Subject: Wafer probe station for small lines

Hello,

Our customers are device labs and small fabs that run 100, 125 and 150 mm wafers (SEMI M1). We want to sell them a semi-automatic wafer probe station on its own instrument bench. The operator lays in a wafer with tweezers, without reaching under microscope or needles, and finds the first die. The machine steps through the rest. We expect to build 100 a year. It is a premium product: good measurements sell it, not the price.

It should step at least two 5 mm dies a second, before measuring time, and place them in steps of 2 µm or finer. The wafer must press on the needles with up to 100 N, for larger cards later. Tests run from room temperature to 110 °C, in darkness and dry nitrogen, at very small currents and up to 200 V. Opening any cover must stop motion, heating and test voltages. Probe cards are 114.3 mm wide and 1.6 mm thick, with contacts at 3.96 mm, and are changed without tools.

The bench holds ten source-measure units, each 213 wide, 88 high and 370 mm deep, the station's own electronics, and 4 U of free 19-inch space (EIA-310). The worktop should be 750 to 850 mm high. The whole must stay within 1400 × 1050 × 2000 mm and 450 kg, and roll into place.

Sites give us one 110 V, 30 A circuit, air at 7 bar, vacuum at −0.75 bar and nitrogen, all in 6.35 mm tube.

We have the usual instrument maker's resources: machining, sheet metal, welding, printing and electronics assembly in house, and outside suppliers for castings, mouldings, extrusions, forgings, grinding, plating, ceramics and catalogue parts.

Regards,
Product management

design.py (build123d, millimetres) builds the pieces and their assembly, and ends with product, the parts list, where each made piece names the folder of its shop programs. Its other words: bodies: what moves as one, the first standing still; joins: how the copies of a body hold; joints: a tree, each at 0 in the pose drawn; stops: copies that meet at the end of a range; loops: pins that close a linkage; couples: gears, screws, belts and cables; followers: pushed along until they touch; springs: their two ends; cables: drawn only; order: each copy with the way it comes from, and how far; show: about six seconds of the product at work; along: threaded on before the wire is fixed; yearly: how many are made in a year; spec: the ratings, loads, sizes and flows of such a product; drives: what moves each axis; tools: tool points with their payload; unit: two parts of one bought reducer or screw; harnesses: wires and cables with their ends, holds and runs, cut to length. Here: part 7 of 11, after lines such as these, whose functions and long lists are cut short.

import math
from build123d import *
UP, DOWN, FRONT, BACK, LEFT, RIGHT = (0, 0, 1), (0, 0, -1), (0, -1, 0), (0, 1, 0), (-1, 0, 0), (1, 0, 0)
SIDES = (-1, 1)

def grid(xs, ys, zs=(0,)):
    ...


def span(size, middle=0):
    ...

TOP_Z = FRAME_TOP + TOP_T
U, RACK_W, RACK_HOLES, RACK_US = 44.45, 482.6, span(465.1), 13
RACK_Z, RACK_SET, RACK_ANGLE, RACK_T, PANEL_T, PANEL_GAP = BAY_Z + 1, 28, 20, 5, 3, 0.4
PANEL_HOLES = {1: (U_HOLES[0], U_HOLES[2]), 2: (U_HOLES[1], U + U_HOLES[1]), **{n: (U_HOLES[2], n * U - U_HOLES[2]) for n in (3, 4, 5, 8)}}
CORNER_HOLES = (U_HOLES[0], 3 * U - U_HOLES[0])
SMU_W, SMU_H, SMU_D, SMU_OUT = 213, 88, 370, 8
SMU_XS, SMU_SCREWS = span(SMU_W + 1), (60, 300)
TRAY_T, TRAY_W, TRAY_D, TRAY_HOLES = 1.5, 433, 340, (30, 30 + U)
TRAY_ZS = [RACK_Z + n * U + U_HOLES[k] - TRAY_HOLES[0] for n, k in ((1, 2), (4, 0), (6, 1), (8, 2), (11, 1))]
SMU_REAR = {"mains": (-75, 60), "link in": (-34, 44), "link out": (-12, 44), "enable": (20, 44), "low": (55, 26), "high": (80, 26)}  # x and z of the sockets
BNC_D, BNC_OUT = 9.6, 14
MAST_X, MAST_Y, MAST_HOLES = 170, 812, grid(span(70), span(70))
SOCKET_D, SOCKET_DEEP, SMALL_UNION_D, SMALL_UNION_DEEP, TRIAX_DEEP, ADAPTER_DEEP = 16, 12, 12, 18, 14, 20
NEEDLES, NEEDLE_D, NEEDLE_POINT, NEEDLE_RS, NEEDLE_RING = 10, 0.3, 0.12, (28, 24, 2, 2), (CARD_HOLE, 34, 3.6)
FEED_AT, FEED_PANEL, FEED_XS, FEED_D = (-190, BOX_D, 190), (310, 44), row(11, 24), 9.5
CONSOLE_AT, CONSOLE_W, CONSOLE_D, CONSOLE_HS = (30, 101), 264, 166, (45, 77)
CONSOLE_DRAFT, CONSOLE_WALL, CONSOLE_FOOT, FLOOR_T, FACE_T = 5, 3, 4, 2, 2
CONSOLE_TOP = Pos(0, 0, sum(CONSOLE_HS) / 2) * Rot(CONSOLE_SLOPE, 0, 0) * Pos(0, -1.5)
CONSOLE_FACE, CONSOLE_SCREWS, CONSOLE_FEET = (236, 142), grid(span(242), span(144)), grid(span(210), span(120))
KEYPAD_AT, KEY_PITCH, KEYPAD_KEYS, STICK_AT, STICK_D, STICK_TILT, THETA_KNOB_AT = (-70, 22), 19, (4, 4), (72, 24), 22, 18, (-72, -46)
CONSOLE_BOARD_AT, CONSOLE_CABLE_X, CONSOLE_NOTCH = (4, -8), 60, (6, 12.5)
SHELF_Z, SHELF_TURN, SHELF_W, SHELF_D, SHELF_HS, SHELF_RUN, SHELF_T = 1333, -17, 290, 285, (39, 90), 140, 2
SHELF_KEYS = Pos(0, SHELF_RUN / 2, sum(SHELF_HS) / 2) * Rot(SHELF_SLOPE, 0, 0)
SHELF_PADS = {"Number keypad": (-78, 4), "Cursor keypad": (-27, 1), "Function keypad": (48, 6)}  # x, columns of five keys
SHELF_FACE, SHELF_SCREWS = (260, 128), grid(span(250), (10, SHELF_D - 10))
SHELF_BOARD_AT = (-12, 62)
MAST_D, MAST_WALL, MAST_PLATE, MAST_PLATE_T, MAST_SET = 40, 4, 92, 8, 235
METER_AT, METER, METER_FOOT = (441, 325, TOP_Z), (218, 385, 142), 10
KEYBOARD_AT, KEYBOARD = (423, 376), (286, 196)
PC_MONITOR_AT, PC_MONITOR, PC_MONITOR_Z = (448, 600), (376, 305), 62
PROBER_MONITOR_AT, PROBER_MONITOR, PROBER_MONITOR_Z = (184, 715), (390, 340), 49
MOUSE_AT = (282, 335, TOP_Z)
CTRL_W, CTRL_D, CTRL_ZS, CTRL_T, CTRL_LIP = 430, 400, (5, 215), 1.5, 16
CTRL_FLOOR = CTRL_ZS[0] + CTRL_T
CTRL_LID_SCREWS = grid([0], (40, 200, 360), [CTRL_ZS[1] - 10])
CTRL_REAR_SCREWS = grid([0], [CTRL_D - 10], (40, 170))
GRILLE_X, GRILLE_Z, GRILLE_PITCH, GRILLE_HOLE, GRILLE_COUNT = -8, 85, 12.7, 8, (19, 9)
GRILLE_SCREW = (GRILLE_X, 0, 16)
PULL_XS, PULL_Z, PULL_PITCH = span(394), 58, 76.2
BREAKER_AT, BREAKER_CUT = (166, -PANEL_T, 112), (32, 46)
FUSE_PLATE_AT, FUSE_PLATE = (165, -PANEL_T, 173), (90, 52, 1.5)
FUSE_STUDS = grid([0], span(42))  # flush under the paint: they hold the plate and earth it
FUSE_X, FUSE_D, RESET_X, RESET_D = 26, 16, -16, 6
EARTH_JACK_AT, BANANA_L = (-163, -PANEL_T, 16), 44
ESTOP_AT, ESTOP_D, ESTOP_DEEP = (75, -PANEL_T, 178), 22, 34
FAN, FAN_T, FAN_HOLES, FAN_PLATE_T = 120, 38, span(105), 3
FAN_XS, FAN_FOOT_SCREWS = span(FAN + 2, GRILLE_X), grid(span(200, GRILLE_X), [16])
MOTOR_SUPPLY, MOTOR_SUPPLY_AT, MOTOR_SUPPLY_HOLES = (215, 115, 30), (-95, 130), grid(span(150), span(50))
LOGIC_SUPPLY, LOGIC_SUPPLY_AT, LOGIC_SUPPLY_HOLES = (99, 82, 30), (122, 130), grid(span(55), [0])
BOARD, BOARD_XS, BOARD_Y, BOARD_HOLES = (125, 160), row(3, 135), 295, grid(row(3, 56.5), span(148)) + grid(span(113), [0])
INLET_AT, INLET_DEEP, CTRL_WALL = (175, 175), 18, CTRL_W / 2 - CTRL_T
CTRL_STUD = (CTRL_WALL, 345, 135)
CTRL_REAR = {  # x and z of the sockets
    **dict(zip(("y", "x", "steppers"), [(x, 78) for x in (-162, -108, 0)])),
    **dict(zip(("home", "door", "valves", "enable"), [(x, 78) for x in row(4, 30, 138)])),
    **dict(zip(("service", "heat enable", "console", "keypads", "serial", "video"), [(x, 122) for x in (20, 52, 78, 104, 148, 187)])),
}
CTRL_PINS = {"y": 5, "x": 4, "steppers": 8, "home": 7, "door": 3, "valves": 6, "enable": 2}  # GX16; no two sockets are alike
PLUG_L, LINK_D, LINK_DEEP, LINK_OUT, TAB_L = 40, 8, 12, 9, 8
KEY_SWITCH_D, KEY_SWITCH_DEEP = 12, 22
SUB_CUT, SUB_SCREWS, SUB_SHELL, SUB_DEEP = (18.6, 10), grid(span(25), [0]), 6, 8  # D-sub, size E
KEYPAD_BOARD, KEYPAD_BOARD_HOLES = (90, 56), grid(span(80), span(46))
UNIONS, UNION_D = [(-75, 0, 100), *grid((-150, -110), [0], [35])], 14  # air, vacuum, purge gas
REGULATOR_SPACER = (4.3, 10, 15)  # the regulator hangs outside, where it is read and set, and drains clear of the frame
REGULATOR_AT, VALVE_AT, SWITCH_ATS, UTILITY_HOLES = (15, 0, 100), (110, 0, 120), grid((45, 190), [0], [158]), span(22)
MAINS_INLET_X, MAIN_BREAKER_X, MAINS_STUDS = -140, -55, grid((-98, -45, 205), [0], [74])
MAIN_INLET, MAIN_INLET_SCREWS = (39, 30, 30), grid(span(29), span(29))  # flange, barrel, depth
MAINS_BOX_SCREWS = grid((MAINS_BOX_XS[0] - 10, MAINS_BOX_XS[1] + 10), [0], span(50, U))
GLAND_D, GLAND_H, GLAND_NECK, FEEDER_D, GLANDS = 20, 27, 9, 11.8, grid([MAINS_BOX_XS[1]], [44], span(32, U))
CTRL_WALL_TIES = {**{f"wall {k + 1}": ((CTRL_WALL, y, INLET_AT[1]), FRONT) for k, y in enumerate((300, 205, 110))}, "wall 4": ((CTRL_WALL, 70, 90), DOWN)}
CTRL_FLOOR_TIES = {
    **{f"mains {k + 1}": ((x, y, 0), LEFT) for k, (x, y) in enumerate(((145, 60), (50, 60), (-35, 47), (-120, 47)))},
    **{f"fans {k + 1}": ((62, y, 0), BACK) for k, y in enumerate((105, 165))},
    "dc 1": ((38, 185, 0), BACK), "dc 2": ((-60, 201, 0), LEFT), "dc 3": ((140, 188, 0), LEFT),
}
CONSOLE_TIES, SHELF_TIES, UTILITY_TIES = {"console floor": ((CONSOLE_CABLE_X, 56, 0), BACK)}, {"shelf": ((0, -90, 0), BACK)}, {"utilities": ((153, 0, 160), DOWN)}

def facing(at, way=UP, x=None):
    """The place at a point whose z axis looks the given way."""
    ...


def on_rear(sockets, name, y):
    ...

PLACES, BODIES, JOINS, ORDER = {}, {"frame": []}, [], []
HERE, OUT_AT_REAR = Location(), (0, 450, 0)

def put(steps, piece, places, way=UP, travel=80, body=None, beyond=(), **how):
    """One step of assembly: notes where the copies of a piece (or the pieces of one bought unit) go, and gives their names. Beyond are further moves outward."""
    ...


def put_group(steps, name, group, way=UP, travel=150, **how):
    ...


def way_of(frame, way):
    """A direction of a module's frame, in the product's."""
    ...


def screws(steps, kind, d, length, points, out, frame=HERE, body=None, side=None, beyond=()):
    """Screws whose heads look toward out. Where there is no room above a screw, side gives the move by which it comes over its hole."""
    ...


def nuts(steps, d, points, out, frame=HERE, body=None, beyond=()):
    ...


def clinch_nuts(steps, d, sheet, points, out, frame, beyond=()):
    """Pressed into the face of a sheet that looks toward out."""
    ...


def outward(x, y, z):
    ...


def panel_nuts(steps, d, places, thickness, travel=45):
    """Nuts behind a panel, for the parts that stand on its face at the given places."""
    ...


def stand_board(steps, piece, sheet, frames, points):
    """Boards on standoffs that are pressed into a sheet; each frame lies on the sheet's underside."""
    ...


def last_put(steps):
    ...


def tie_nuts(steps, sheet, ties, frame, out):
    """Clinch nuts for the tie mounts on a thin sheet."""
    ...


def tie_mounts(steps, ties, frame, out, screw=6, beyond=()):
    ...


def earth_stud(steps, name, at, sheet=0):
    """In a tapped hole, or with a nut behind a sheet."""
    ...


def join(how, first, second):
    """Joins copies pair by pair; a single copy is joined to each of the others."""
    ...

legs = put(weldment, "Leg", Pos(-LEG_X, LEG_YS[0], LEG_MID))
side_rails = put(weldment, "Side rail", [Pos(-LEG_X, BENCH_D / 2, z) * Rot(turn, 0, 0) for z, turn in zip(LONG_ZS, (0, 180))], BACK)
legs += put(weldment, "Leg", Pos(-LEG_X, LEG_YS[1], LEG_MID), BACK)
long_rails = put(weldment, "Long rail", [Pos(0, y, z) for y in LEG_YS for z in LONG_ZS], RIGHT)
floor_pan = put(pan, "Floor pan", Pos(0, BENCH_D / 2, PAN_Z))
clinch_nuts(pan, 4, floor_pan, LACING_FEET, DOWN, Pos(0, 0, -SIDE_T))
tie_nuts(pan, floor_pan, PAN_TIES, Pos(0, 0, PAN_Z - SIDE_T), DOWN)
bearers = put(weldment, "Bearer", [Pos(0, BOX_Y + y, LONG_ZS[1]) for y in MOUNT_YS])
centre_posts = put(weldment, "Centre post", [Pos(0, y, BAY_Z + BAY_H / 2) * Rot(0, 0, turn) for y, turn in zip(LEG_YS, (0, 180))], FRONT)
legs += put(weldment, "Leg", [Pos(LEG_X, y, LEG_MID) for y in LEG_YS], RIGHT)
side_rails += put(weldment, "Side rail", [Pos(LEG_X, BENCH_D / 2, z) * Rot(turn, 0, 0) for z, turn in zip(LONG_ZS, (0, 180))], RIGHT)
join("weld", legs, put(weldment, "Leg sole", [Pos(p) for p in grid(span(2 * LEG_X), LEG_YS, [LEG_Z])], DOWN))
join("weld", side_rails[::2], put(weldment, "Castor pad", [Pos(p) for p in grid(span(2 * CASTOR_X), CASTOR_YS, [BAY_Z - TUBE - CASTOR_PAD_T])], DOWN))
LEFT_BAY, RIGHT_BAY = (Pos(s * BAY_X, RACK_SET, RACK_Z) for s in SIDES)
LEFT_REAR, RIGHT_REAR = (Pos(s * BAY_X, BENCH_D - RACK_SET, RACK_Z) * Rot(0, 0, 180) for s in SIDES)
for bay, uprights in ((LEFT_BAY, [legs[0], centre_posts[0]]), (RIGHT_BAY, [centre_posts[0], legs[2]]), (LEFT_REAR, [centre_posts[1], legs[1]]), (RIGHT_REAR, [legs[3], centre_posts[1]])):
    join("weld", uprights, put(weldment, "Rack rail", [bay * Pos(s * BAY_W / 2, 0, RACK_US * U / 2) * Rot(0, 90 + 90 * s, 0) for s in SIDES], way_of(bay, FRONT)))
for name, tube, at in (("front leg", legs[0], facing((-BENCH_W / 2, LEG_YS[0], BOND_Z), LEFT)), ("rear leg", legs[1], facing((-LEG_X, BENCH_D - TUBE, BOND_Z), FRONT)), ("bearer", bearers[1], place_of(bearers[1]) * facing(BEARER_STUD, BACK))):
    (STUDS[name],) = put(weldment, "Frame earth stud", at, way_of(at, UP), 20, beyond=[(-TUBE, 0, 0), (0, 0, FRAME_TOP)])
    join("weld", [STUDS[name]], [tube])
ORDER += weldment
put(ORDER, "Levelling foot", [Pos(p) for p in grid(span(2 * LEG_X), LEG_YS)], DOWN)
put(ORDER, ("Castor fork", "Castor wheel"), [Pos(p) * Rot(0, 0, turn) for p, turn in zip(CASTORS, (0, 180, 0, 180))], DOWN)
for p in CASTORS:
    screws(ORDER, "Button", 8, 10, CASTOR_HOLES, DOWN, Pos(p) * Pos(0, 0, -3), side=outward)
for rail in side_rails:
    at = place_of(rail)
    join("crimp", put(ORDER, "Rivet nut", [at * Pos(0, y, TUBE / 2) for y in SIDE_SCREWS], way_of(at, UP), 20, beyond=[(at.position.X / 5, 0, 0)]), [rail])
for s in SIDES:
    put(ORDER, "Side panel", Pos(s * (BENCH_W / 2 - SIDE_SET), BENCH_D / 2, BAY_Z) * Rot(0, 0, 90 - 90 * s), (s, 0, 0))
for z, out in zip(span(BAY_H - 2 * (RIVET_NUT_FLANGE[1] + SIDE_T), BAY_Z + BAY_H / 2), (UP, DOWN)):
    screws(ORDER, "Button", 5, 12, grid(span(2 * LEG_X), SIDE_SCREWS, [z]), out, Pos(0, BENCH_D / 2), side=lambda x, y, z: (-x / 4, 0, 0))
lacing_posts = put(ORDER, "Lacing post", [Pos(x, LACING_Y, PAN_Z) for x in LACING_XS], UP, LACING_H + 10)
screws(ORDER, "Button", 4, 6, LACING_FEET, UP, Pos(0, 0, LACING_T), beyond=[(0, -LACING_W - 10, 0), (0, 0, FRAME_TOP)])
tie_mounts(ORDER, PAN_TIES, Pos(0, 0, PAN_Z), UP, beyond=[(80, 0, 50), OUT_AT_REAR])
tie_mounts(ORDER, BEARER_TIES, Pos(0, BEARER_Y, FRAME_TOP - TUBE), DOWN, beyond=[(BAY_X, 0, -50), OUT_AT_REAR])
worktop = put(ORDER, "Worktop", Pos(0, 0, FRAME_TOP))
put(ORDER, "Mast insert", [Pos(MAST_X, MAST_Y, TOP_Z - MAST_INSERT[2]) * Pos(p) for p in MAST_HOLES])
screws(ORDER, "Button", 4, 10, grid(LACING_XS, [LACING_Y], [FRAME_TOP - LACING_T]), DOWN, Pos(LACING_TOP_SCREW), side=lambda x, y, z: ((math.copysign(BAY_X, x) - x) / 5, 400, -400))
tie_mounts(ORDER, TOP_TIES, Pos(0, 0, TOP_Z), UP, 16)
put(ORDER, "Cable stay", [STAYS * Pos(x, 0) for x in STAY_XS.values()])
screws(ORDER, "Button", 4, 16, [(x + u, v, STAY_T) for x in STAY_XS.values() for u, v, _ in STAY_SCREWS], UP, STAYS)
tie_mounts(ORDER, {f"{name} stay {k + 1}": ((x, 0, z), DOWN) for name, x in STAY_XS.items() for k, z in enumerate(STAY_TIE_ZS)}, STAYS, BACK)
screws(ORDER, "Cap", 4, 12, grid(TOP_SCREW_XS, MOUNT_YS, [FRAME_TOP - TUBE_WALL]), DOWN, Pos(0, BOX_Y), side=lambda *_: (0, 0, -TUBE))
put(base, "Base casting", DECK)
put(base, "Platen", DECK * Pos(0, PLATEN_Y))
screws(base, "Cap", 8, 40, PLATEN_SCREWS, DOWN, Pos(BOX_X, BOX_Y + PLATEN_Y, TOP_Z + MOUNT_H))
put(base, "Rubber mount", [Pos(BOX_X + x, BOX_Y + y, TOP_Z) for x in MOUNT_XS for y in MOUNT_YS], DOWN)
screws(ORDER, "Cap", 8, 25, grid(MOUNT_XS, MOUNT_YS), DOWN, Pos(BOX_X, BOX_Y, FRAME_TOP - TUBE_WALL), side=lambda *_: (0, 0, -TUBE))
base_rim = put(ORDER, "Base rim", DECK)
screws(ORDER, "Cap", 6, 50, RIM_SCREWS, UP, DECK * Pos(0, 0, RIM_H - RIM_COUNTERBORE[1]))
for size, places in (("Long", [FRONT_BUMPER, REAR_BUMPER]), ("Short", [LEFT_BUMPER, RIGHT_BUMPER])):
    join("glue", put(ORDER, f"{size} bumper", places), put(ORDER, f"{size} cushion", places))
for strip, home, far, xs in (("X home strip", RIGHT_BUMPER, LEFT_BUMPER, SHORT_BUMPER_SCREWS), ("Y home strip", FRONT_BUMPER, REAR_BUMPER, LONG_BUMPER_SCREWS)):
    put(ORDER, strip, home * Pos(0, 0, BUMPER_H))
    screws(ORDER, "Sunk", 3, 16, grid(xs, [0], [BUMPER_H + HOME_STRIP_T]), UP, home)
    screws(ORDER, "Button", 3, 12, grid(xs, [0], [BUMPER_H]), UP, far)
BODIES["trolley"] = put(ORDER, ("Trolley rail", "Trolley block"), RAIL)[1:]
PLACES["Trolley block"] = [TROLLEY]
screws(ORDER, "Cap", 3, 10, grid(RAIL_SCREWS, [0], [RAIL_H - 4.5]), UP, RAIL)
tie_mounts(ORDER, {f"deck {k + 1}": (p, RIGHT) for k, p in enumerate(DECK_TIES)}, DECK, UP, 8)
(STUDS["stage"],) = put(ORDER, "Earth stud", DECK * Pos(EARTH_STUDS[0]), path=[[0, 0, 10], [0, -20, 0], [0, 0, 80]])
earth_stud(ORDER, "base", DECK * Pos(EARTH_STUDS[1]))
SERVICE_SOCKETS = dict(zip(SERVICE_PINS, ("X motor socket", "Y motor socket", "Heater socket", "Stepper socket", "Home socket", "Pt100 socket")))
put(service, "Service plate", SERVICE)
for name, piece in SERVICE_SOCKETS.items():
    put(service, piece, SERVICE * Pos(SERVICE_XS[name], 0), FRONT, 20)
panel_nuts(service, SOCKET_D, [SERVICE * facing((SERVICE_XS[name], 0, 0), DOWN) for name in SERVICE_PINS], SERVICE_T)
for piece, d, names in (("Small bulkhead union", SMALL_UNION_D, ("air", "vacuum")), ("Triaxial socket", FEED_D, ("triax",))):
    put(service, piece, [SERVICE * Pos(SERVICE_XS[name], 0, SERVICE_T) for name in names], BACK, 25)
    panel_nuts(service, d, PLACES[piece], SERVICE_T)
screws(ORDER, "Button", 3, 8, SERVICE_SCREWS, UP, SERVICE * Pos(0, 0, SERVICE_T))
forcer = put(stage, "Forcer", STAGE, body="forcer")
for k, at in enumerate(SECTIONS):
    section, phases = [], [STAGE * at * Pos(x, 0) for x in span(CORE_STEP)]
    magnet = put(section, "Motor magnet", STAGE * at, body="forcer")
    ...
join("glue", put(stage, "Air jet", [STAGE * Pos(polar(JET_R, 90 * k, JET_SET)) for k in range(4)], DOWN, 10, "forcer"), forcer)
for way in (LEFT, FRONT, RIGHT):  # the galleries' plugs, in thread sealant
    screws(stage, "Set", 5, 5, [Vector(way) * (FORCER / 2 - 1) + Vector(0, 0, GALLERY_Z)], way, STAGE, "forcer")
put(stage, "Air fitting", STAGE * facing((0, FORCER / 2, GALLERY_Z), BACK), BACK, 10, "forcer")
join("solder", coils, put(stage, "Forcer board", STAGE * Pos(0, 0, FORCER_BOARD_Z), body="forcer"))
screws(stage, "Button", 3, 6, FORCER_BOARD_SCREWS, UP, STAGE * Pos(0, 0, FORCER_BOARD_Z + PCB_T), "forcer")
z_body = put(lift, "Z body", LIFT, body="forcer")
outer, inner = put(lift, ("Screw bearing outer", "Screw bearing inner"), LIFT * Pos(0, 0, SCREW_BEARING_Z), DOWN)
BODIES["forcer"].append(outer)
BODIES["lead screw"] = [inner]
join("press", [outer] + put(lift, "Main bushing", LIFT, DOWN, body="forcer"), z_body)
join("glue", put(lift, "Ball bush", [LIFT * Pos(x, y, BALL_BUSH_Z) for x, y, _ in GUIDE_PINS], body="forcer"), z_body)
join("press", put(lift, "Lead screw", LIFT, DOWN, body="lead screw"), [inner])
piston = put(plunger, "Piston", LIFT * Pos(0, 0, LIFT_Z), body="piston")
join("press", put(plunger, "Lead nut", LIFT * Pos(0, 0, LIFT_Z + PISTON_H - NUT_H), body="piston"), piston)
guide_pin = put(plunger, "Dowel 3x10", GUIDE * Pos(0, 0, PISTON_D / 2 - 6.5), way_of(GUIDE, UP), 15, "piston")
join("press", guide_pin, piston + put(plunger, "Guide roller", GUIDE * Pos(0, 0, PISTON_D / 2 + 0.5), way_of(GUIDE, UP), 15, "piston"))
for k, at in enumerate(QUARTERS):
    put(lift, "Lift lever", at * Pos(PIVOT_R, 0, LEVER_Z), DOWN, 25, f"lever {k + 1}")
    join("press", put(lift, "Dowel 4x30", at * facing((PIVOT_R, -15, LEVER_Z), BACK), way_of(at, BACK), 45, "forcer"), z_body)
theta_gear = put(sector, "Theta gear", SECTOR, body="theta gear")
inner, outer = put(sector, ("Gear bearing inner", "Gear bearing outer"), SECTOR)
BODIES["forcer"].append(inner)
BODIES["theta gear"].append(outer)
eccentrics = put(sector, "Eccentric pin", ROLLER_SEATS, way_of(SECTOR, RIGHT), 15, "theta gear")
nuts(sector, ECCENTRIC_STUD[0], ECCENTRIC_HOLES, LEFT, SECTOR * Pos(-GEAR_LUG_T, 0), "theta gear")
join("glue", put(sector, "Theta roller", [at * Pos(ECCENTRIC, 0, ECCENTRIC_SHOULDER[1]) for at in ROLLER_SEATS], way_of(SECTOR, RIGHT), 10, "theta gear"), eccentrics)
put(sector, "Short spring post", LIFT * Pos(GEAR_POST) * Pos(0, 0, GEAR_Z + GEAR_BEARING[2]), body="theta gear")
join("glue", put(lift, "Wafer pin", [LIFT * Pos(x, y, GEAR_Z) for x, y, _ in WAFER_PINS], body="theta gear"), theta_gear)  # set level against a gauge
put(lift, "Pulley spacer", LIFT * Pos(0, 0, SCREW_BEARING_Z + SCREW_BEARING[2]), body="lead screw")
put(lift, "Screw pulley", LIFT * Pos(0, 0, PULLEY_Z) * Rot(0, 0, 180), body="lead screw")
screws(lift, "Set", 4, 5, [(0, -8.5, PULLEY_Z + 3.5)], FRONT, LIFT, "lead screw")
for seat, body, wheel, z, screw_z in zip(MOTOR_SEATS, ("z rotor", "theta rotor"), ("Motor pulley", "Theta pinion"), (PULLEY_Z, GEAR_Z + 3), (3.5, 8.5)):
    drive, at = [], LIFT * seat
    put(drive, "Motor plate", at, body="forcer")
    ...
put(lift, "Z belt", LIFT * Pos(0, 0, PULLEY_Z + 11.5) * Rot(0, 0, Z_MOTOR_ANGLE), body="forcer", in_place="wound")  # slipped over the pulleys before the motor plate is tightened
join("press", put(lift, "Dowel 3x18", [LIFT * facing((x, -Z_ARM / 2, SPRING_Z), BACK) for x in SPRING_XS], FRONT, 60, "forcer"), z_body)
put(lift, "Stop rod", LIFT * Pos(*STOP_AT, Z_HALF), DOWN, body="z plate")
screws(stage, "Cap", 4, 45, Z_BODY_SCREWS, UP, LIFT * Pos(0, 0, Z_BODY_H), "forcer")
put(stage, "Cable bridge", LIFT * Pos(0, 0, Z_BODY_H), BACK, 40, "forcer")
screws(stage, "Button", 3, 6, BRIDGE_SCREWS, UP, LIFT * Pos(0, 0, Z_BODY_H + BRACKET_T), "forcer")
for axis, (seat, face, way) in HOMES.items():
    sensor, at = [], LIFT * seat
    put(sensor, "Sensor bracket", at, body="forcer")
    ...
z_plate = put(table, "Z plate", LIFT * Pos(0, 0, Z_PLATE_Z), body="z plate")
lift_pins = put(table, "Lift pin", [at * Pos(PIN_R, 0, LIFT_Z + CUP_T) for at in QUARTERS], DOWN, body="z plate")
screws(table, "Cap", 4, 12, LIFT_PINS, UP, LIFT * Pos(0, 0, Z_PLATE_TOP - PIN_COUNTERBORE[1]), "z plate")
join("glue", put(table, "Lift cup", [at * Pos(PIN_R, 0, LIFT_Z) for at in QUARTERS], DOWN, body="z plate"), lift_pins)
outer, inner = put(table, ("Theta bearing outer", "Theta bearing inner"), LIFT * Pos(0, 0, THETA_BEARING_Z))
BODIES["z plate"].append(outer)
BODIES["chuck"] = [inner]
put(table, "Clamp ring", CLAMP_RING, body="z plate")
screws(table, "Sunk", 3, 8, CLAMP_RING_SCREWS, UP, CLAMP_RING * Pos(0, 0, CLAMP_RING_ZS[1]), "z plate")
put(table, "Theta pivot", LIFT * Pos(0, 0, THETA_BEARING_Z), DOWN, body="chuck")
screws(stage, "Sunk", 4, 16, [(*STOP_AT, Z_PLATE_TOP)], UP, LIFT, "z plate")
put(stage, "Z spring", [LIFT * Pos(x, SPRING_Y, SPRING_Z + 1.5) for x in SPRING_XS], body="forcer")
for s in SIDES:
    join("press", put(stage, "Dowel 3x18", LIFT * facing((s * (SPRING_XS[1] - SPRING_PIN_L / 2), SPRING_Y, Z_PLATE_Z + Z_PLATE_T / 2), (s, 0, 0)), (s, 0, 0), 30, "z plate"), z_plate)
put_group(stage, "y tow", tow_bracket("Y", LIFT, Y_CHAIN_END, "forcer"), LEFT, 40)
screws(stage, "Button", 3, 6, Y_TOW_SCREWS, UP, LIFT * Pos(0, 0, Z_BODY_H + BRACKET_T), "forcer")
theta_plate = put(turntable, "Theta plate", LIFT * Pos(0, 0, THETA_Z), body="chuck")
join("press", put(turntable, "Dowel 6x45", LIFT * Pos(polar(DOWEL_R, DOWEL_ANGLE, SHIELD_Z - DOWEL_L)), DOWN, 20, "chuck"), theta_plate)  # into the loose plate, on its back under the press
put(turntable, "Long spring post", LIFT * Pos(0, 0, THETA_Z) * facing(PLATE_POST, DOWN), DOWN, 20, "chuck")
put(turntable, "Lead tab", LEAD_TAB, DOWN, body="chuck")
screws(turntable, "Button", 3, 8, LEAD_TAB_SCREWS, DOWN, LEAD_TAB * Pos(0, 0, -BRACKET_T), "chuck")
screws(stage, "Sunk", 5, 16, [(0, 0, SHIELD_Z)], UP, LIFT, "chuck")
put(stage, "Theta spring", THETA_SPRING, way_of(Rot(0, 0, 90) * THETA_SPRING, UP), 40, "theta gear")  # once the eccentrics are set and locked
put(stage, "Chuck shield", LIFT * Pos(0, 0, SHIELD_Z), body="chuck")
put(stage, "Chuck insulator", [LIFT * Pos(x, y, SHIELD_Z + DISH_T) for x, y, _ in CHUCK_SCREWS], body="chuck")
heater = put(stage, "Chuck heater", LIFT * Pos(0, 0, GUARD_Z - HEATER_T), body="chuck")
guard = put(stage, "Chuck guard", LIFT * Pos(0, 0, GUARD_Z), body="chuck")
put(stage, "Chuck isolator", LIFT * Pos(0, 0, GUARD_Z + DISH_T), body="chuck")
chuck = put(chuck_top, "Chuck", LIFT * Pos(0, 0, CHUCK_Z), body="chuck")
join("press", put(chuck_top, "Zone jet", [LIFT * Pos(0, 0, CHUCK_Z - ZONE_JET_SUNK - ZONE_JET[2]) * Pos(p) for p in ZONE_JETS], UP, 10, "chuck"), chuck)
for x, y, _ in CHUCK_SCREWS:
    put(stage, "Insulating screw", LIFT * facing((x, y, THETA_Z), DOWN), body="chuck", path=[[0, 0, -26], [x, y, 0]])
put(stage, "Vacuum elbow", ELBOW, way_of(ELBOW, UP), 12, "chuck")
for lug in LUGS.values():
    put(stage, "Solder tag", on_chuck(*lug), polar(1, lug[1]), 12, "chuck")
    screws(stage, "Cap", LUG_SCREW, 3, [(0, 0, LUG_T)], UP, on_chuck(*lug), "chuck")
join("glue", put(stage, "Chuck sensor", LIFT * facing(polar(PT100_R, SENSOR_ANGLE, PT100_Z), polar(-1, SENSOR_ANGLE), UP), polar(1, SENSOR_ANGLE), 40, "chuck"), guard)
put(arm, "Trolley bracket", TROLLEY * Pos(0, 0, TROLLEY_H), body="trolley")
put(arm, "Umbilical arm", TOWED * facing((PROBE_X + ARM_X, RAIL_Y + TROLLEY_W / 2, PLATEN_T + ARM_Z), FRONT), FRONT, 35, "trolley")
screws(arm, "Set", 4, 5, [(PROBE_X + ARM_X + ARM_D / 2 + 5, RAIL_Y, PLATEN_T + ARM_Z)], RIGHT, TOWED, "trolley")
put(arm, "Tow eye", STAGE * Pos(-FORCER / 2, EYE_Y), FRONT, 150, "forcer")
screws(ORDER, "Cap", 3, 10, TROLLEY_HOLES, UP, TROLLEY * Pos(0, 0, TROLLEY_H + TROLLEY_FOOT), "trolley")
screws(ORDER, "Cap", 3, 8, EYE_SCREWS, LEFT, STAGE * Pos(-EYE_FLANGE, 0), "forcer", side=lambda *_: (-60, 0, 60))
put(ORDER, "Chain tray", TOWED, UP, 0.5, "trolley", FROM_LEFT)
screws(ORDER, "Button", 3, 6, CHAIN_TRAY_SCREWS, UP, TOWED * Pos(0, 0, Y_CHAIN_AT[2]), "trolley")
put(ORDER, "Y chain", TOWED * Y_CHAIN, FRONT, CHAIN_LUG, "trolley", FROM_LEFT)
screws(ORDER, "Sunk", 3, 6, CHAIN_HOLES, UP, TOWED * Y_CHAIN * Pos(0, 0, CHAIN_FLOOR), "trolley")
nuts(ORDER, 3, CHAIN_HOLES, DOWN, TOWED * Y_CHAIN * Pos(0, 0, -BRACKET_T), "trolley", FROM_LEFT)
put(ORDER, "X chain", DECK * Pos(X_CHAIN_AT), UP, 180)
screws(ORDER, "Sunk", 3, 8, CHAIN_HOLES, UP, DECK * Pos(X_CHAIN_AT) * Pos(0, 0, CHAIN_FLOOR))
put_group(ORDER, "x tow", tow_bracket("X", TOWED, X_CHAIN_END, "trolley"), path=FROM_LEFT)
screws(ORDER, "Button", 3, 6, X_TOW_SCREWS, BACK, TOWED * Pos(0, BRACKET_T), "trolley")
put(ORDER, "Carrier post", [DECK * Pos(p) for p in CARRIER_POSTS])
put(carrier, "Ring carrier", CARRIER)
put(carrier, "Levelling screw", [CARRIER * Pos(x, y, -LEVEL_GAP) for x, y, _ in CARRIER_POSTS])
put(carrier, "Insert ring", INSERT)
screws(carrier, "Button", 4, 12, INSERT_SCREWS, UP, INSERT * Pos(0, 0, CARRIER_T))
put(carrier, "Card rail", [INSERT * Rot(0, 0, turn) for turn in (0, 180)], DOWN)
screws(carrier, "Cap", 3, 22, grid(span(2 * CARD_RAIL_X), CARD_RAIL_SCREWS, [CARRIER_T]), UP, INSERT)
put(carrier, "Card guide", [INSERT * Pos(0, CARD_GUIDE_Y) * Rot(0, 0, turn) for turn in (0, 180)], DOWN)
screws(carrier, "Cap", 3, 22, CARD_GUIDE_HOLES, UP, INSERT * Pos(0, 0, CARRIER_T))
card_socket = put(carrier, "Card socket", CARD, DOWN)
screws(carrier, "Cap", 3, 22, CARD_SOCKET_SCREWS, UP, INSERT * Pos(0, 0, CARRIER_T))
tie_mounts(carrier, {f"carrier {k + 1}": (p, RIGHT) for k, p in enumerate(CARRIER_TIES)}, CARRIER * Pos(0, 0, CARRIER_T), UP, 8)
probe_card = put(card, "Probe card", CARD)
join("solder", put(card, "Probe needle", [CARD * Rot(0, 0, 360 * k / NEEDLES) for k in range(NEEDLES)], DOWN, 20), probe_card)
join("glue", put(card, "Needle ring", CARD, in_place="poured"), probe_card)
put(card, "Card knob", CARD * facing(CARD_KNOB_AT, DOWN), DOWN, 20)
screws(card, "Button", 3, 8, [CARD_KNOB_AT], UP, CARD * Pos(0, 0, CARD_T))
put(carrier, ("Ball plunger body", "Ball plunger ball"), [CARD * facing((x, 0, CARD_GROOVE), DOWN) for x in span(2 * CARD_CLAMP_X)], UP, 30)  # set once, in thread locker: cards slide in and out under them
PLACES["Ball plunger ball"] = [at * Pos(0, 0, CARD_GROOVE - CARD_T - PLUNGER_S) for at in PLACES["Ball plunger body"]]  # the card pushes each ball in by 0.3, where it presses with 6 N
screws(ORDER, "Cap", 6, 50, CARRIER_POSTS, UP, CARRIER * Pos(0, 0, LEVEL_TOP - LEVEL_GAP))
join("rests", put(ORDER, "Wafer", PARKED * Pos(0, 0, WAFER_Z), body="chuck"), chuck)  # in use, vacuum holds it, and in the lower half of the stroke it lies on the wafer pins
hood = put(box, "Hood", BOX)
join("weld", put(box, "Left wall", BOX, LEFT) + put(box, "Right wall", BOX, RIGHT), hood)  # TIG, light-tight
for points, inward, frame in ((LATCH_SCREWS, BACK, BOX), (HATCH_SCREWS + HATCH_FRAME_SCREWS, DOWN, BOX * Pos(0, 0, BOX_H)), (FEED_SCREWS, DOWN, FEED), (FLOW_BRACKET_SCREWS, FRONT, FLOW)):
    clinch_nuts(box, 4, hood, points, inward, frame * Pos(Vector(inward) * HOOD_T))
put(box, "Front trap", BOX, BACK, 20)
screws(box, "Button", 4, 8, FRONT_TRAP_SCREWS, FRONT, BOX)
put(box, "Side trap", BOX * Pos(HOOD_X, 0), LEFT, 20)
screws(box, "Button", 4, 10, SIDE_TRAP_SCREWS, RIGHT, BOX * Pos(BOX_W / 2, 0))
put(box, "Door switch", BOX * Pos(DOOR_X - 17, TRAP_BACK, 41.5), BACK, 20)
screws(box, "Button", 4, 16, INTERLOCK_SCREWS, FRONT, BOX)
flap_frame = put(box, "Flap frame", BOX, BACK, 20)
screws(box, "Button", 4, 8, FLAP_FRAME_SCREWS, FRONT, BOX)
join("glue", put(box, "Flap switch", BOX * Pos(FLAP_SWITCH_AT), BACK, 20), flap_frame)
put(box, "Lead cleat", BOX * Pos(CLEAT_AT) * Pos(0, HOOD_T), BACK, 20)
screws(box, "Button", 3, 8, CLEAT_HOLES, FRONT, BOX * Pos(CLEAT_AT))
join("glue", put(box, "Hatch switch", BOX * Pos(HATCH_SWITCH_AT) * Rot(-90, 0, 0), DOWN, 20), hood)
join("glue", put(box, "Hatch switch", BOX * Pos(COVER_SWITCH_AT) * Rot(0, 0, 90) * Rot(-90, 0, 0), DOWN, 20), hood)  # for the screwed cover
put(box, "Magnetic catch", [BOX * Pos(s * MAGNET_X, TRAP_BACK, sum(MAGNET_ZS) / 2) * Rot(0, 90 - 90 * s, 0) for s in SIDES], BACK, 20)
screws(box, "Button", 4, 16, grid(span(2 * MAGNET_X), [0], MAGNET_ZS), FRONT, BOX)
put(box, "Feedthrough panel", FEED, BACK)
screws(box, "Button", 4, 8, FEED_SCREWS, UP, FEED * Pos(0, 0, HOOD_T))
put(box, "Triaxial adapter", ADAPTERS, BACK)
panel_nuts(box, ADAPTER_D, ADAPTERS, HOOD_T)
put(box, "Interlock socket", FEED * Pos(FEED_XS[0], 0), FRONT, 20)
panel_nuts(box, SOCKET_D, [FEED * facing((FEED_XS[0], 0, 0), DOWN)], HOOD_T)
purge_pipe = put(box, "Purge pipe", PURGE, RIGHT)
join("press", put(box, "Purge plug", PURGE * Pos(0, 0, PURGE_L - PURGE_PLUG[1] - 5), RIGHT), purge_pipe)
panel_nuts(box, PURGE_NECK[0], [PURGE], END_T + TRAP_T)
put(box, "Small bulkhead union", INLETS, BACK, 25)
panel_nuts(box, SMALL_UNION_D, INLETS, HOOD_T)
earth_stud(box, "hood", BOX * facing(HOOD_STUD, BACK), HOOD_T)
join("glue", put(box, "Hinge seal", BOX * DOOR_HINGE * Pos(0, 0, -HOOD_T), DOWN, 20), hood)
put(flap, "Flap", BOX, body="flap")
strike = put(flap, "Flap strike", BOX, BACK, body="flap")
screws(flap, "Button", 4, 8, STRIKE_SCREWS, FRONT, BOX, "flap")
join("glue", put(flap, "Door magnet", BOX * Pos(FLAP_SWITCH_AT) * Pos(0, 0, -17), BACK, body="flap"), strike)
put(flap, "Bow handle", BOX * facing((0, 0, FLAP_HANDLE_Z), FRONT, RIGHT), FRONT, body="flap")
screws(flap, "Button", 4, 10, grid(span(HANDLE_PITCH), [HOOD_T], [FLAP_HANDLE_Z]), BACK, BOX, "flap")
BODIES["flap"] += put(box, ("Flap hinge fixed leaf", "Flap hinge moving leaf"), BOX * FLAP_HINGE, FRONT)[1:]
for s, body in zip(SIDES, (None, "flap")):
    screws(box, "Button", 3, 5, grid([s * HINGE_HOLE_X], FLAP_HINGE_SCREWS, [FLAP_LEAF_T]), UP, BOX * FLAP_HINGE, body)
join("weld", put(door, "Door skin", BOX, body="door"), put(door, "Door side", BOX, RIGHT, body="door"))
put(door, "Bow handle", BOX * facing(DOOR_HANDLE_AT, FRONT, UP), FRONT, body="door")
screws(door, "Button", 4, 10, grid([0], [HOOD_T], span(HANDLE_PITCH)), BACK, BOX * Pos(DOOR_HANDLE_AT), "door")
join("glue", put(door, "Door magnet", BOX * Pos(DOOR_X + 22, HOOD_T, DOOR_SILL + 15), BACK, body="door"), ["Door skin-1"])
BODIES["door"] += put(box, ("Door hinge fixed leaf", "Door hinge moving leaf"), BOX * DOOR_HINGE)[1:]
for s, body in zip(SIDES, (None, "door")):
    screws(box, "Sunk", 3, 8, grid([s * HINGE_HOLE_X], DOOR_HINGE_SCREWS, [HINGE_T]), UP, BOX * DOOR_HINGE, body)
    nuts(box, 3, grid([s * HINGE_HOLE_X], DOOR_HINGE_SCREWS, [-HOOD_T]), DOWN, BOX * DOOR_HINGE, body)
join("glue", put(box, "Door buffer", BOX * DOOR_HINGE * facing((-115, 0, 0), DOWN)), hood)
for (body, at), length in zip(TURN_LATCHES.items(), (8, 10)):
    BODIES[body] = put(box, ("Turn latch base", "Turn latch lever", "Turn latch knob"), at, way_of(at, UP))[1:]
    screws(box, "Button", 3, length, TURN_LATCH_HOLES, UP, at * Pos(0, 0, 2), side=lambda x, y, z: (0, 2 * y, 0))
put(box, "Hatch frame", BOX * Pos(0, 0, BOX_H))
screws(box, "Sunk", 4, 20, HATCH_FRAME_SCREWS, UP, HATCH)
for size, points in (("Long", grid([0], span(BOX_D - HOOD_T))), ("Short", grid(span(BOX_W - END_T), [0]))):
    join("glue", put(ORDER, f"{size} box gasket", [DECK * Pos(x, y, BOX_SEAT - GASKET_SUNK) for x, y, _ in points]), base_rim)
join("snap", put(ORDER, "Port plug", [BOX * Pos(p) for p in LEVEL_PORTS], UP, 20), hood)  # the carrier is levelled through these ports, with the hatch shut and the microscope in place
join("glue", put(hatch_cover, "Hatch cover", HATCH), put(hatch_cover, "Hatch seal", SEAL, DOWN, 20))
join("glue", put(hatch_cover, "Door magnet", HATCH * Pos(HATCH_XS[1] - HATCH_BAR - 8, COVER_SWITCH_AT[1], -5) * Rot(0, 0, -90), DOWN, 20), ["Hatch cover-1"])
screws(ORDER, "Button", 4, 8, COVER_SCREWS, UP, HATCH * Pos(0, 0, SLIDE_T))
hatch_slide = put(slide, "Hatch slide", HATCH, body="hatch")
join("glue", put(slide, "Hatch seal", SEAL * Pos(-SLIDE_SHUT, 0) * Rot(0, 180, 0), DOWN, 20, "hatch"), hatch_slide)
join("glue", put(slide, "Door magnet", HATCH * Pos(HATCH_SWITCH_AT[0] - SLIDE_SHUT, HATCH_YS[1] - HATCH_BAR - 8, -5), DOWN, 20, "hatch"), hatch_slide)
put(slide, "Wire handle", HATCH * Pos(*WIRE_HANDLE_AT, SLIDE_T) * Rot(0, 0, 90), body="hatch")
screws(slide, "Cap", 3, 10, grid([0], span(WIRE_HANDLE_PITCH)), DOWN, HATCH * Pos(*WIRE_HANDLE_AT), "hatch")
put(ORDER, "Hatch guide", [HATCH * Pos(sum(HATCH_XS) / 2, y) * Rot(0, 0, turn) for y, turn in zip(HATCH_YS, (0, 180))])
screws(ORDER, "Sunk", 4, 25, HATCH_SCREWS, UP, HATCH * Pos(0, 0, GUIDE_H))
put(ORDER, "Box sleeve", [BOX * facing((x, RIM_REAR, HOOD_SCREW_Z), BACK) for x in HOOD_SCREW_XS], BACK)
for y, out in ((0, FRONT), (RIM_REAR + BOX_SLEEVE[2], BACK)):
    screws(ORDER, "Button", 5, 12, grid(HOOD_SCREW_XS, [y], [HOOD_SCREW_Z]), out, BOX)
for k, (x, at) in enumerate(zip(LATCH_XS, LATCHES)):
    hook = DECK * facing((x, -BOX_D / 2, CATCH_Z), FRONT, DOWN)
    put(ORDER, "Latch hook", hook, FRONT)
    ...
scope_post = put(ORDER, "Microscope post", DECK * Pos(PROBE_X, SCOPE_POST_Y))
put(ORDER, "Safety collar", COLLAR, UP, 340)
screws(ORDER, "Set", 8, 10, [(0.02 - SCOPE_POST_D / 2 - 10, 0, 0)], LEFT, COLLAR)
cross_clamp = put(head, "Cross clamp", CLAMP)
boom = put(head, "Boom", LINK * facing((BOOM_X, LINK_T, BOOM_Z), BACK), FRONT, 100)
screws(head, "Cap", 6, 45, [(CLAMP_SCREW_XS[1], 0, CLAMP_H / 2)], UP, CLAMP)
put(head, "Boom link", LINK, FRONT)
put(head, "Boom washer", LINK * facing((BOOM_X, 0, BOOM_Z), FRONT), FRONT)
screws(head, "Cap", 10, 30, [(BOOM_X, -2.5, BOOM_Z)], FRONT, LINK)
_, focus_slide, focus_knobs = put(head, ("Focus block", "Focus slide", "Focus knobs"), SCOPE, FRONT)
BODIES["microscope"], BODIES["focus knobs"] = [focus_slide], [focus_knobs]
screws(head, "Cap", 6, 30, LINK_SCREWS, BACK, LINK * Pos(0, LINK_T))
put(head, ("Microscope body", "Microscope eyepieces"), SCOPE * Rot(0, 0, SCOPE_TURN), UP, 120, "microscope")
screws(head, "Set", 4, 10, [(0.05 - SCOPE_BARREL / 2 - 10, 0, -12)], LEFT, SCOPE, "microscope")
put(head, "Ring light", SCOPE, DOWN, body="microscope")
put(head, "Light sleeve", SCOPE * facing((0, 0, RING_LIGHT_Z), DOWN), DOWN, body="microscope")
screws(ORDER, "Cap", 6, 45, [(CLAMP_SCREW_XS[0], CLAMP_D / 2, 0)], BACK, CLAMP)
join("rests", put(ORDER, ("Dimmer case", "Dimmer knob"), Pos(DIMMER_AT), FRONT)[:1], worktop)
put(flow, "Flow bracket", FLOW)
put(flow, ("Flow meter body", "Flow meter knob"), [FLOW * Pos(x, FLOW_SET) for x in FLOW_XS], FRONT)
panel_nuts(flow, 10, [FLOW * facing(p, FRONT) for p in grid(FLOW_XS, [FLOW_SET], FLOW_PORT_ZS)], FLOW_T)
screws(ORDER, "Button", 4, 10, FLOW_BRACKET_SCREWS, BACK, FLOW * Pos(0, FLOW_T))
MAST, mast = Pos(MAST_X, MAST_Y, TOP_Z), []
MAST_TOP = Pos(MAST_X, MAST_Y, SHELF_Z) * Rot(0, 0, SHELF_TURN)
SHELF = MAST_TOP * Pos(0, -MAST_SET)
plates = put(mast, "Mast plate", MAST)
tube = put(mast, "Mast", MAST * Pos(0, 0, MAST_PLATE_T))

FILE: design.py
plates += put(mast, "Mast plate", MAST_TOP * Pos(0, 0, -MAST_PLATE_T))
join("weld", plates, tube)
join("weld", put(mast, "Mast gusset", MAST_TOP * Pos(0, 0, -MAST_PLATE_T), way_of(SHELF, FRONT)), tube + plates[1:])
put_group(ORDER, "mast", mast, BACK)
screws(ORDER, "Cap", 8, 20, MAST_HOLES, UP, MAST * Pos(0, 0, MAST_PLATE_T))
shelf = []
(SHELF_BOARD,) = stand_board(shelf, "Keypad board", put(shelf, "Shelf tray", SHELF), [SHELF * Pos(SHELF_BOARD_AT)], KEYPAD_BOARD_HOLES)
put_group(ORDER, "shelf tray", shelf, UP, 80)
put(ORDER, "Shelf plate", MAST_TOP * Pos(0, 0, SHELF_T))
screws(ORDER, "Cap", 8, 20, MAST_HOLES, DOWN, MAST_TOP * Pos(0, 0, -MAST_PLATE_T), side=outward)
(SHELF_OPEN,) = tie_mounts(ORDER, SHELF_TIES, MAST_TOP * Pos(0, 0, SHELF_T + MAST_PLATE_T), UP, 8)
shelf_top = []
shelf_cover = put(shelf_top, "Shelf cover", SHELF)
clinch_nuts(shelf_top, 4, shelf_cover, SHELF_SCREWS, UP, SHELF * Pos(0, 0, 2 * SHELF_T), [way_of(SHELF, (2 * SHELF_W, 0, 0))])
shelf_face = put(shelf_top, "Shelf face", SHELF * SHELF_KEYS * Pos(0, 0, FACE_T))
join("glue", shelf_face, shelf_cover)
for piece, (x, _) in SHELF_PADS.items():
    join("press", put(shelf_top, piece, SHELF * SHELF_KEYS * Pos(x, 0, FACE_T), way_of(SHELF * SHELF_KEYS, UP)), shelf_face)  # its own catches snap in behind the face
put_group(ORDER, "shelf cover", shelf_top, UP, 120)
screws(ORDER, "Button", 4, 6, SHELF_SCREWS, DOWN, SHELF)
join("rests", put(ORDER, ("Prober monitor case", "Prober monitor screen", "Prober monitor buttons"), Pos(*PROBER_MONITOR_AT, SHELF_Z + SHELF_HS[1]))[:1], shelf_cover)

# Joystick console
CONSOLE, console = Pos(*CONSOLE_AT, TOP_Z + CONSOLE_FOOT), []
STICK = CONSOLE * CONSOLE_TOP * Pos(*STICK_AT)
console_case = put(console, "Console case", CONSOLE)
console_face = put(console, "Console face", CONSOLE * CONSOLE_TOP, way_of(STICK, UP))
join("glue", console_face, console_case)
join("press", put(console, "Console keypad", CONSOLE * CONSOLE_TOP * Pos(*KEYPAD_AT), way_of(STICK, UP)), console_face)  # its own catches snap in behind the face
put(console, "Theta knob", CONSOLE * CONSOLE_TOP * Pos(*THETA_KNOB_AT), way_of(STICK, UP))
BODIES["joystick"] = put(console, ("Joystick base", "Joystick stick", "Joystick button"), STICK, way_of(STICK, UP))[1:]
panel_nuts(console, 10, [CONSOLE * CONSOLE_TOP * Pos(*THETA_KNOB_AT)], FACE_T)
panel_nuts(console, STICK_D, [STICK], FACE_T)
CONSOLE_OPEN, console_base = last_put(console), []
console_floor = put(console_base, "Console floor", CONSOLE)
(CONSOLE_BOARD,) = stand_board(console_base, "Keypad board", console_floor, [CONSOLE * Pos(CONSOLE_BOARD_AT)], KEYPAD_BOARD_HOLES)
tie_nuts(console_base, console_floor, CONSOLE_TIES, CONSOLE, DOWN)
tie_mounts(console_base, CONSOLE_TIES, CONSOLE * Pos(0, 0, FLOOR_T), UP)
put_group(console, "console floor", console_base, DOWN, 80)
put(console, "Tapping screw", [CONSOLE * facing(p, DOWN) for p in CONSOLE_SCREWS], DOWN)
console_feet = put(console, "Rubber foot", [CONSOLE * Pos(p) for p in CONSOLE_FEET], DOWN)
join("glue", console_feet, console_floor)
put_group(ORDER, "console", console, FRONT, 220)
join("rests", console_feet, worktop)

# Bench meter with the test computer's monitor and keyboard
METER_TOP = TOP_Z + METER_FOOT + METER[2]
join("rests", put(ORDER, "Mouse", Pos(MOUSE_AT)), worktop)
meter = put(ORDER, ("Meter case", "Meter panel", "Meter display", "Meter keys", "Meter sockets"), Pos(METER_AT))[:1]
join("rests", meter, worktop)
join("rests", put(ORDER, ("PC monitor case", "PC monitor screen", "PC monitor buttons"), Pos(*PC_MONITOR_AT, METER_TOP), RIGHT, 300)[:1], meter)
join("rests", put(ORDER, ("Keyboard case", "Keyboard keys"), Pos(*KEYBOARD_AT, METER_TOP), RIGHT, 300)[:1], meter)

# Left bay
def rack_screws(frame, zs, y=-PANEL_T):
    screws(ORDER, "Button", 5, 10, grid(RACK_HOLES, [y], zs), FRONT, frame)


for k, z in enumerate(TRAY_ZS):
    tray, at = [], LEFT_BAY * Pos(0, 0, z - RACK_Z)
    put(tray, "Instrument tray", at)
    put(tray, ("SMU case", "SMU display", "SMU keys", "SMU high jacks", "SMU low jacks"), [at * Pos(x, 0) for x in SMU_XS], UP, 100)
    screws(tray, "Button", 4, 6, grid(SMU_XS, SMU_SCREWS, [-TRAY_T]), DOWN, at)
    put_group(ORDER, f"tray {k + 1}", tray, FRONT, 450)
    rack_screws(at, TRAY_HOLES, -TRAY_T)

# Right bay, from below: chuck temperature controller, blank, prober controller, blank
put(ORDER, ("Heat controller case", "Heat controller keys", "Heat controller buttons"), RIGHT_BAY, FRONT, 480)
rack_screws(RIGHT_BAY, CORNER_HOLES)
put(ORDER, "Lower blank", RIGHT_BAY * Pos(0, 0, 3 * U), FRONT)
rack_screws(RIGHT_BAY * Pos(0, 0, 3 * U), PANEL_HOLES[2])

CTRL, controller = RIGHT_BAY * Pos(0, 0, 5 * U), []
chassis = put(controller, "Controller chassis", CTRL)
tie_nuts(controller, chassis, CTRL_FLOOR_TIES, CTRL * Pos(0, 0, CTRL_ZS[0]), DOWN)
tie_nuts(controller, chassis, CTRL_WALL_TIES, CTRL * Pos(CTRL_T, 0), RIGHT)
BOARD_SEATS = [CTRL * Pos(x, BOARD_Y, CTRL_ZS[0]) for x in BOARD_XS]
STAGE_DRIVER, LIFT_DRIVER = stand_board(controller, "Driver board", chassis, BOARD_SEATS[:2], BOARD_HOLES)
(PROCESSOR,) = stand_board(controller, "Processor board", chassis, BOARD_SEATS[2:], BOARD_HOLES)
for piece, at, points, d in (("Motor supply", MOTOR_SUPPLY_AT, MOTOR_SUPPLY_HOLES, 4), ("Logic supply", LOGIC_SUPPLY_AT, LOGIC_SUPPLY_HOLES, 3)):
    put(controller, piece, CTRL * Pos(*at, CTRL_FLOOR))
    screws(controller, "Button", d, 6, points, DOWN, CTRL * Pos(*at, CTRL_ZS[0]))
tie_mounts(controller, CTRL_FLOOR_TIES, CTRL * Pos(0, 0, CTRL_FLOOR), UP)
tie_mounts(controller, CTRL_WALL_TIES, CTRL, LEFT)
earth_stud(controller, "chassis", CTRL * facing(CTRL_STUD, LEFT), CTRL_T)
fans = []
put(fans, "Fan plate", CTRL)
put(fans, "Fan", [CTRL * facing((x, FAN_PLATE_T, GRILLE_Z), BACK) for x in FAN_XS], BACK)
FAN_SCREWS = grid([x + u for x in FAN_XS for u in FAN_HOLES], [0], [GRILLE_Z + u for u in FAN_HOLES])
screws(fans, "Sunk", 4, 45, FAN_SCREWS, FRONT, CTRL)
nuts(fans, 4, FAN_SCREWS, BACK, CTRL * Pos(0, FAN_PLATE_T + FAN_T))
put_group(controller, "fans", fans, UP, 220)
screws(controller, "Button", 3, 6, FAN_FOOT_SCREWS, DOWN, CTRL * Pos(0, 0, CTRL_ZS[0]))
front = put(controller, "Controller front", CTRL, FRONT)
screws(controller, "Button", 3, 6, [GRILLE_SCREW], FRONT, CTRL * Pos(0, -PANEL_T))
put(controller, "Rack handle", [CTRL * facing((x, -PANEL_T, PULL_Z), FRONT, UP) for x in PULL_XS], FRONT)
screws(controller, "Button", 4, 12, grid(PULL_XS, [CTRL_T], span(PULL_PITCH, PULL_Z)), BACK, CTRL)
join("press", put(controller, ("Breaker body", "Breaker toggle"), CTRL * facing(BREAKER_AT, FRONT, RIGHT), FRONT)[:1], front)  # its bezel snaps in
FUSES = CTRL * facing(FUSE_PLATE_AT, FRONT, RIGHT)
fuse_plate = []
join("press", put(fuse_plate, "Fuse plate", FUSES), put(fuse_plate, "Clinch stud", [FUSES * facing((x, y, FUSE_PLATE[2]), DOWN) for x, y, _ in FUSE_STUDS], FRONT, 12))
put_group(controller, "fuse plate", fuse_plate, FRONT, 80)
nuts(controller, 3, FUSE_STUDS, DOWN, FUSES * Pos(0, 0, -PANEL_T))
for piece, x, d in (("Fuse holder", FUSE_X, FUSE_D), ("Reset button", RESET_X, RESET_D)):
    put(controller, piece, FUSES * Pos(x, 0, FUSE_PLATE[2]), FRONT)
    panel_nuts(controller, d, PLACES[piece], FUSE_PLATE[2])
EARTH_JACK = CTRL * facing(EARTH_JACK_AT, FRONT)
earth_jack = put(controller, "Earth jack", EARTH_JACK, FRONT)
panel_nuts(controller, 8, [EARTH_JACK], PANEL_T, 20)
ESTOP = CTRL * facing(ESTOP_AT, FRONT, RIGHT)
put(controller, ("Stop button body", "Stop button head"), ESTOP, FRONT)
panel_nuts(controller, ESTOP_D, [ESTOP], PANEL_T)
sockets, REAR = [], {name: CTRL * facing(on_rear(CTRL_REAR, name, CTRL_D), BACK, LEFT) for name in CTRL_REAR}
ROUND_SOCKETS = {**SERVICE_SOCKETS, "door": "Interlock socket", "valves": "Valve socket", "enable": "Enable socket"}
rear = put(sockets, "Controller rear", CTRL * Pos(0, CTRL_D))
join("press", put(sockets, "Mains inlet", CTRL * facing((INLET_AT[0], CTRL_D, INLET_AT[1]), BACK, LEFT), BACK), rear)  # it snaps in
for s in SIDES:
    clinch_nuts(sockets, 3, rear, CTRL_REAR_SCREWS, (-s, 0, 0), CTRL * Pos(s * (CTRL_WALL - CTRL_T), 0))
CTRL_SOCKETS = {name: put(sockets, ROUND_SOCKETS[name], REAR[name] * Pos(0, 0, -CTRL_T), FRONT, 20)[0] for name in CTRL_PINS}
panel_nuts(sockets, SOCKET_D, [REAR[name] * facing((0, 0, -CTRL_T), DOWN) for name in CTRL_PINS], CTRL_T)
for piece, d, names in (("Link socket", LINK_D, ("console", "keypads")), ("Video socket", FEED_D, ("video",)), ("Heat enable socket", LINK_D, ("heat enable",)), ("Service key switch", KEY_SWITCH_D, ("service",))):
    put(sockets, piece, [REAR[name] for name in names], BACK, 25)
    panel_nuts(sockets, d, PLACES[piece], CTRL_T)
put(sockets, "Serial socket", REAR["serial"] * Pos(0, 0, -CTRL_T), FRONT, 20)
put(sockets, "Jack screw", [REAR["serial"] * Pos(p) for p in SUB_SCREWS], BACK, 20)
put_group(controller, "controller rear", sockets, BACK, 80)
for s in SIDES:
    screws(controller, "Button", 3, 6, CTRL_REAR_SCREWS, (s, 0, 0), CTRL * Pos(s * CTRL_W / 2, 0))
cover = []
lid = put(cover, "Controller lid", CTRL * Pos(0, 0, CTRL_ZS[1]))
for s in SIDES:
    clinch_nuts(cover, 3, lid, CTRL_LID_SCREWS, (-s, 0, 0), CTRL * Pos(s * (CTRL_WALL - CTRL_T), 0))
put_group(controller, "controller lid", cover, UP, 80)
for s in SIDES:
    screws(controller, "Button", 3, 6, CTRL_LID_SCREWS, (s, 0, 0), CTRL * Pos(s * CTRL_W / 2, 0))
put_group(ORDER, "controller", controller, FRONT, 480)
rack_screws(CTRL, PANEL_HOLES[5])
join("press", put(ORDER, "Earth plug", EARTH_JACK * Pos(0, 0, 5), FRONT), earth_jack)
UPPER = RIGHT_BAY * Pos(0, 0, 10 * U)
upper_blank = put(ORDER, "Upper blank", UPPER, FRONT)
rack_screws(UPPER, PANEL_HOLES[3])
join("glue", put(ORDER, "Card pocket", UPPER * Pos(151, -PANEL_T, 61), FRONT), upper_blank)

# Rear of the bays
low_sockets = [at * facing(on_rear(SMU_REAR, "low", SMU_D - SMU_OUT + BNC_OUT), BACK, UP) for at in PLACES["SMU case"]]
join("press", put(ORDER, "Low branch", low_sockets, BACK, 40), [f"SMU case-{n + 1}" for n in range(NEEDLES)])
for n in (0, 1):
    put(ORDER, "Power strip", LEFT_REAR * Pos(0, 0, n * U), BACK, 100)
    rack_screws(LEFT_REAR * Pos(0, 0, n * U), PANEL_HOLES[1])
MAINS, mains, mains_box = LEFT_REAR * Pos(0, 0, 2 * U), [], []
mains_panel = put(mains, "Mains panel", MAINS)
put(mains, "Main inlet", MAINS * facing((MAINS_INLET_X, -PANEL_T, U), FRONT, RIGHT), BACK)
screws(mains, "Button", 4, 8, MAIN_INLET_SCREWS, UP, PLACES["Main inlet"][0] * Pos(0, 0, PANEL_T))
join("press", put(mains, ("Main breaker body", "Main breaker toggle"), MAINS * facing((MAIN_BREAKER_X, -PANEL_T, U), FRONT, UP), BACK)[:1], mains_panel)  # its bezel snaps in
for name, at in zip(("inlet", "feeders", "mains panel"), MAINS_STUDS):
    earth_stud(mains, name, MAINS * facing(at, BACK), PANEL_T)
put_group(ORDER, "mains panel", mains, BACK)
rack_screws(MAINS, PANEL_HOLES[2])
MAINS_OPEN = last_put(ORDER)
clinch_nuts(mains_box, 4, put(mains_box, "Mains box", MAINS), MAINS_BOX_SCREWS, BACK, MAINS * Pos(0, CTRL_T))
put(mains_box, "Cable gland", [MAINS * facing(p, RIGHT) * Pos(0, 0, CTRL_T) for p in GLANDS], LEFT)
panel_nuts(mains_box, GLAND_D, PLACES["Cable gland"], CTRL_T)
OVER_PANEL = [(0, 0, 120), OUT_AT_REAR]
put_group(ORDER, "mains box", mains_box, path=[(0, -60, 0), *OVER_PANEL])
screws(ORDER, "Button", 4, 8, MAINS_BOX_SCREWS, FRONT, MAINS * Pos(0, -PANEL_T))
utilities = []
put(utilities, "Utility panel", RIGHT_REAR)
put(utilities, "Bulkhead union", [RIGHT_REAR * facing((x, -PANEL_T, z), FRONT) for x, _, z in UNIONS], BACK)
panel_nuts(utilities, UNION_D, PLACES["Bulkhead union"], PANEL_T)
for piece, points in (("Vacuum valve", [VALVE_AT]), ("Pressure switch", SWITCH_ATS[:1]), ("Vacuum switch", SWITCH_ATS[1:])):
    put(utilities, piece, [RIGHT_REAR * Pos(p) for p in points], FRONT)
    screws(utilities, "Button", 4, 8, [(x + u, -PANEL_T, z) for x, _, z in points for u in UTILITY_HOLES], FRONT, RIGHT_REAR)
REGULATOR = RIGHT_REAR * Pos(REGULATOR_AT)
put(utilities, "Regulator spacer", [REGULATOR * facing((x, -PANEL_T, 0), FRONT) for x in UTILITY_HOLES], BACK)
put(utilities, "Filter regulator", REGULATOR * Pos(0, -PANEL_T - REGULATOR_SPACER[2]) * Rot(0, 0, 180), BACK)
screws(utilities, "Cap", 4, 25, grid(UTILITY_HOLES, [0]), BACK, REGULATOR)
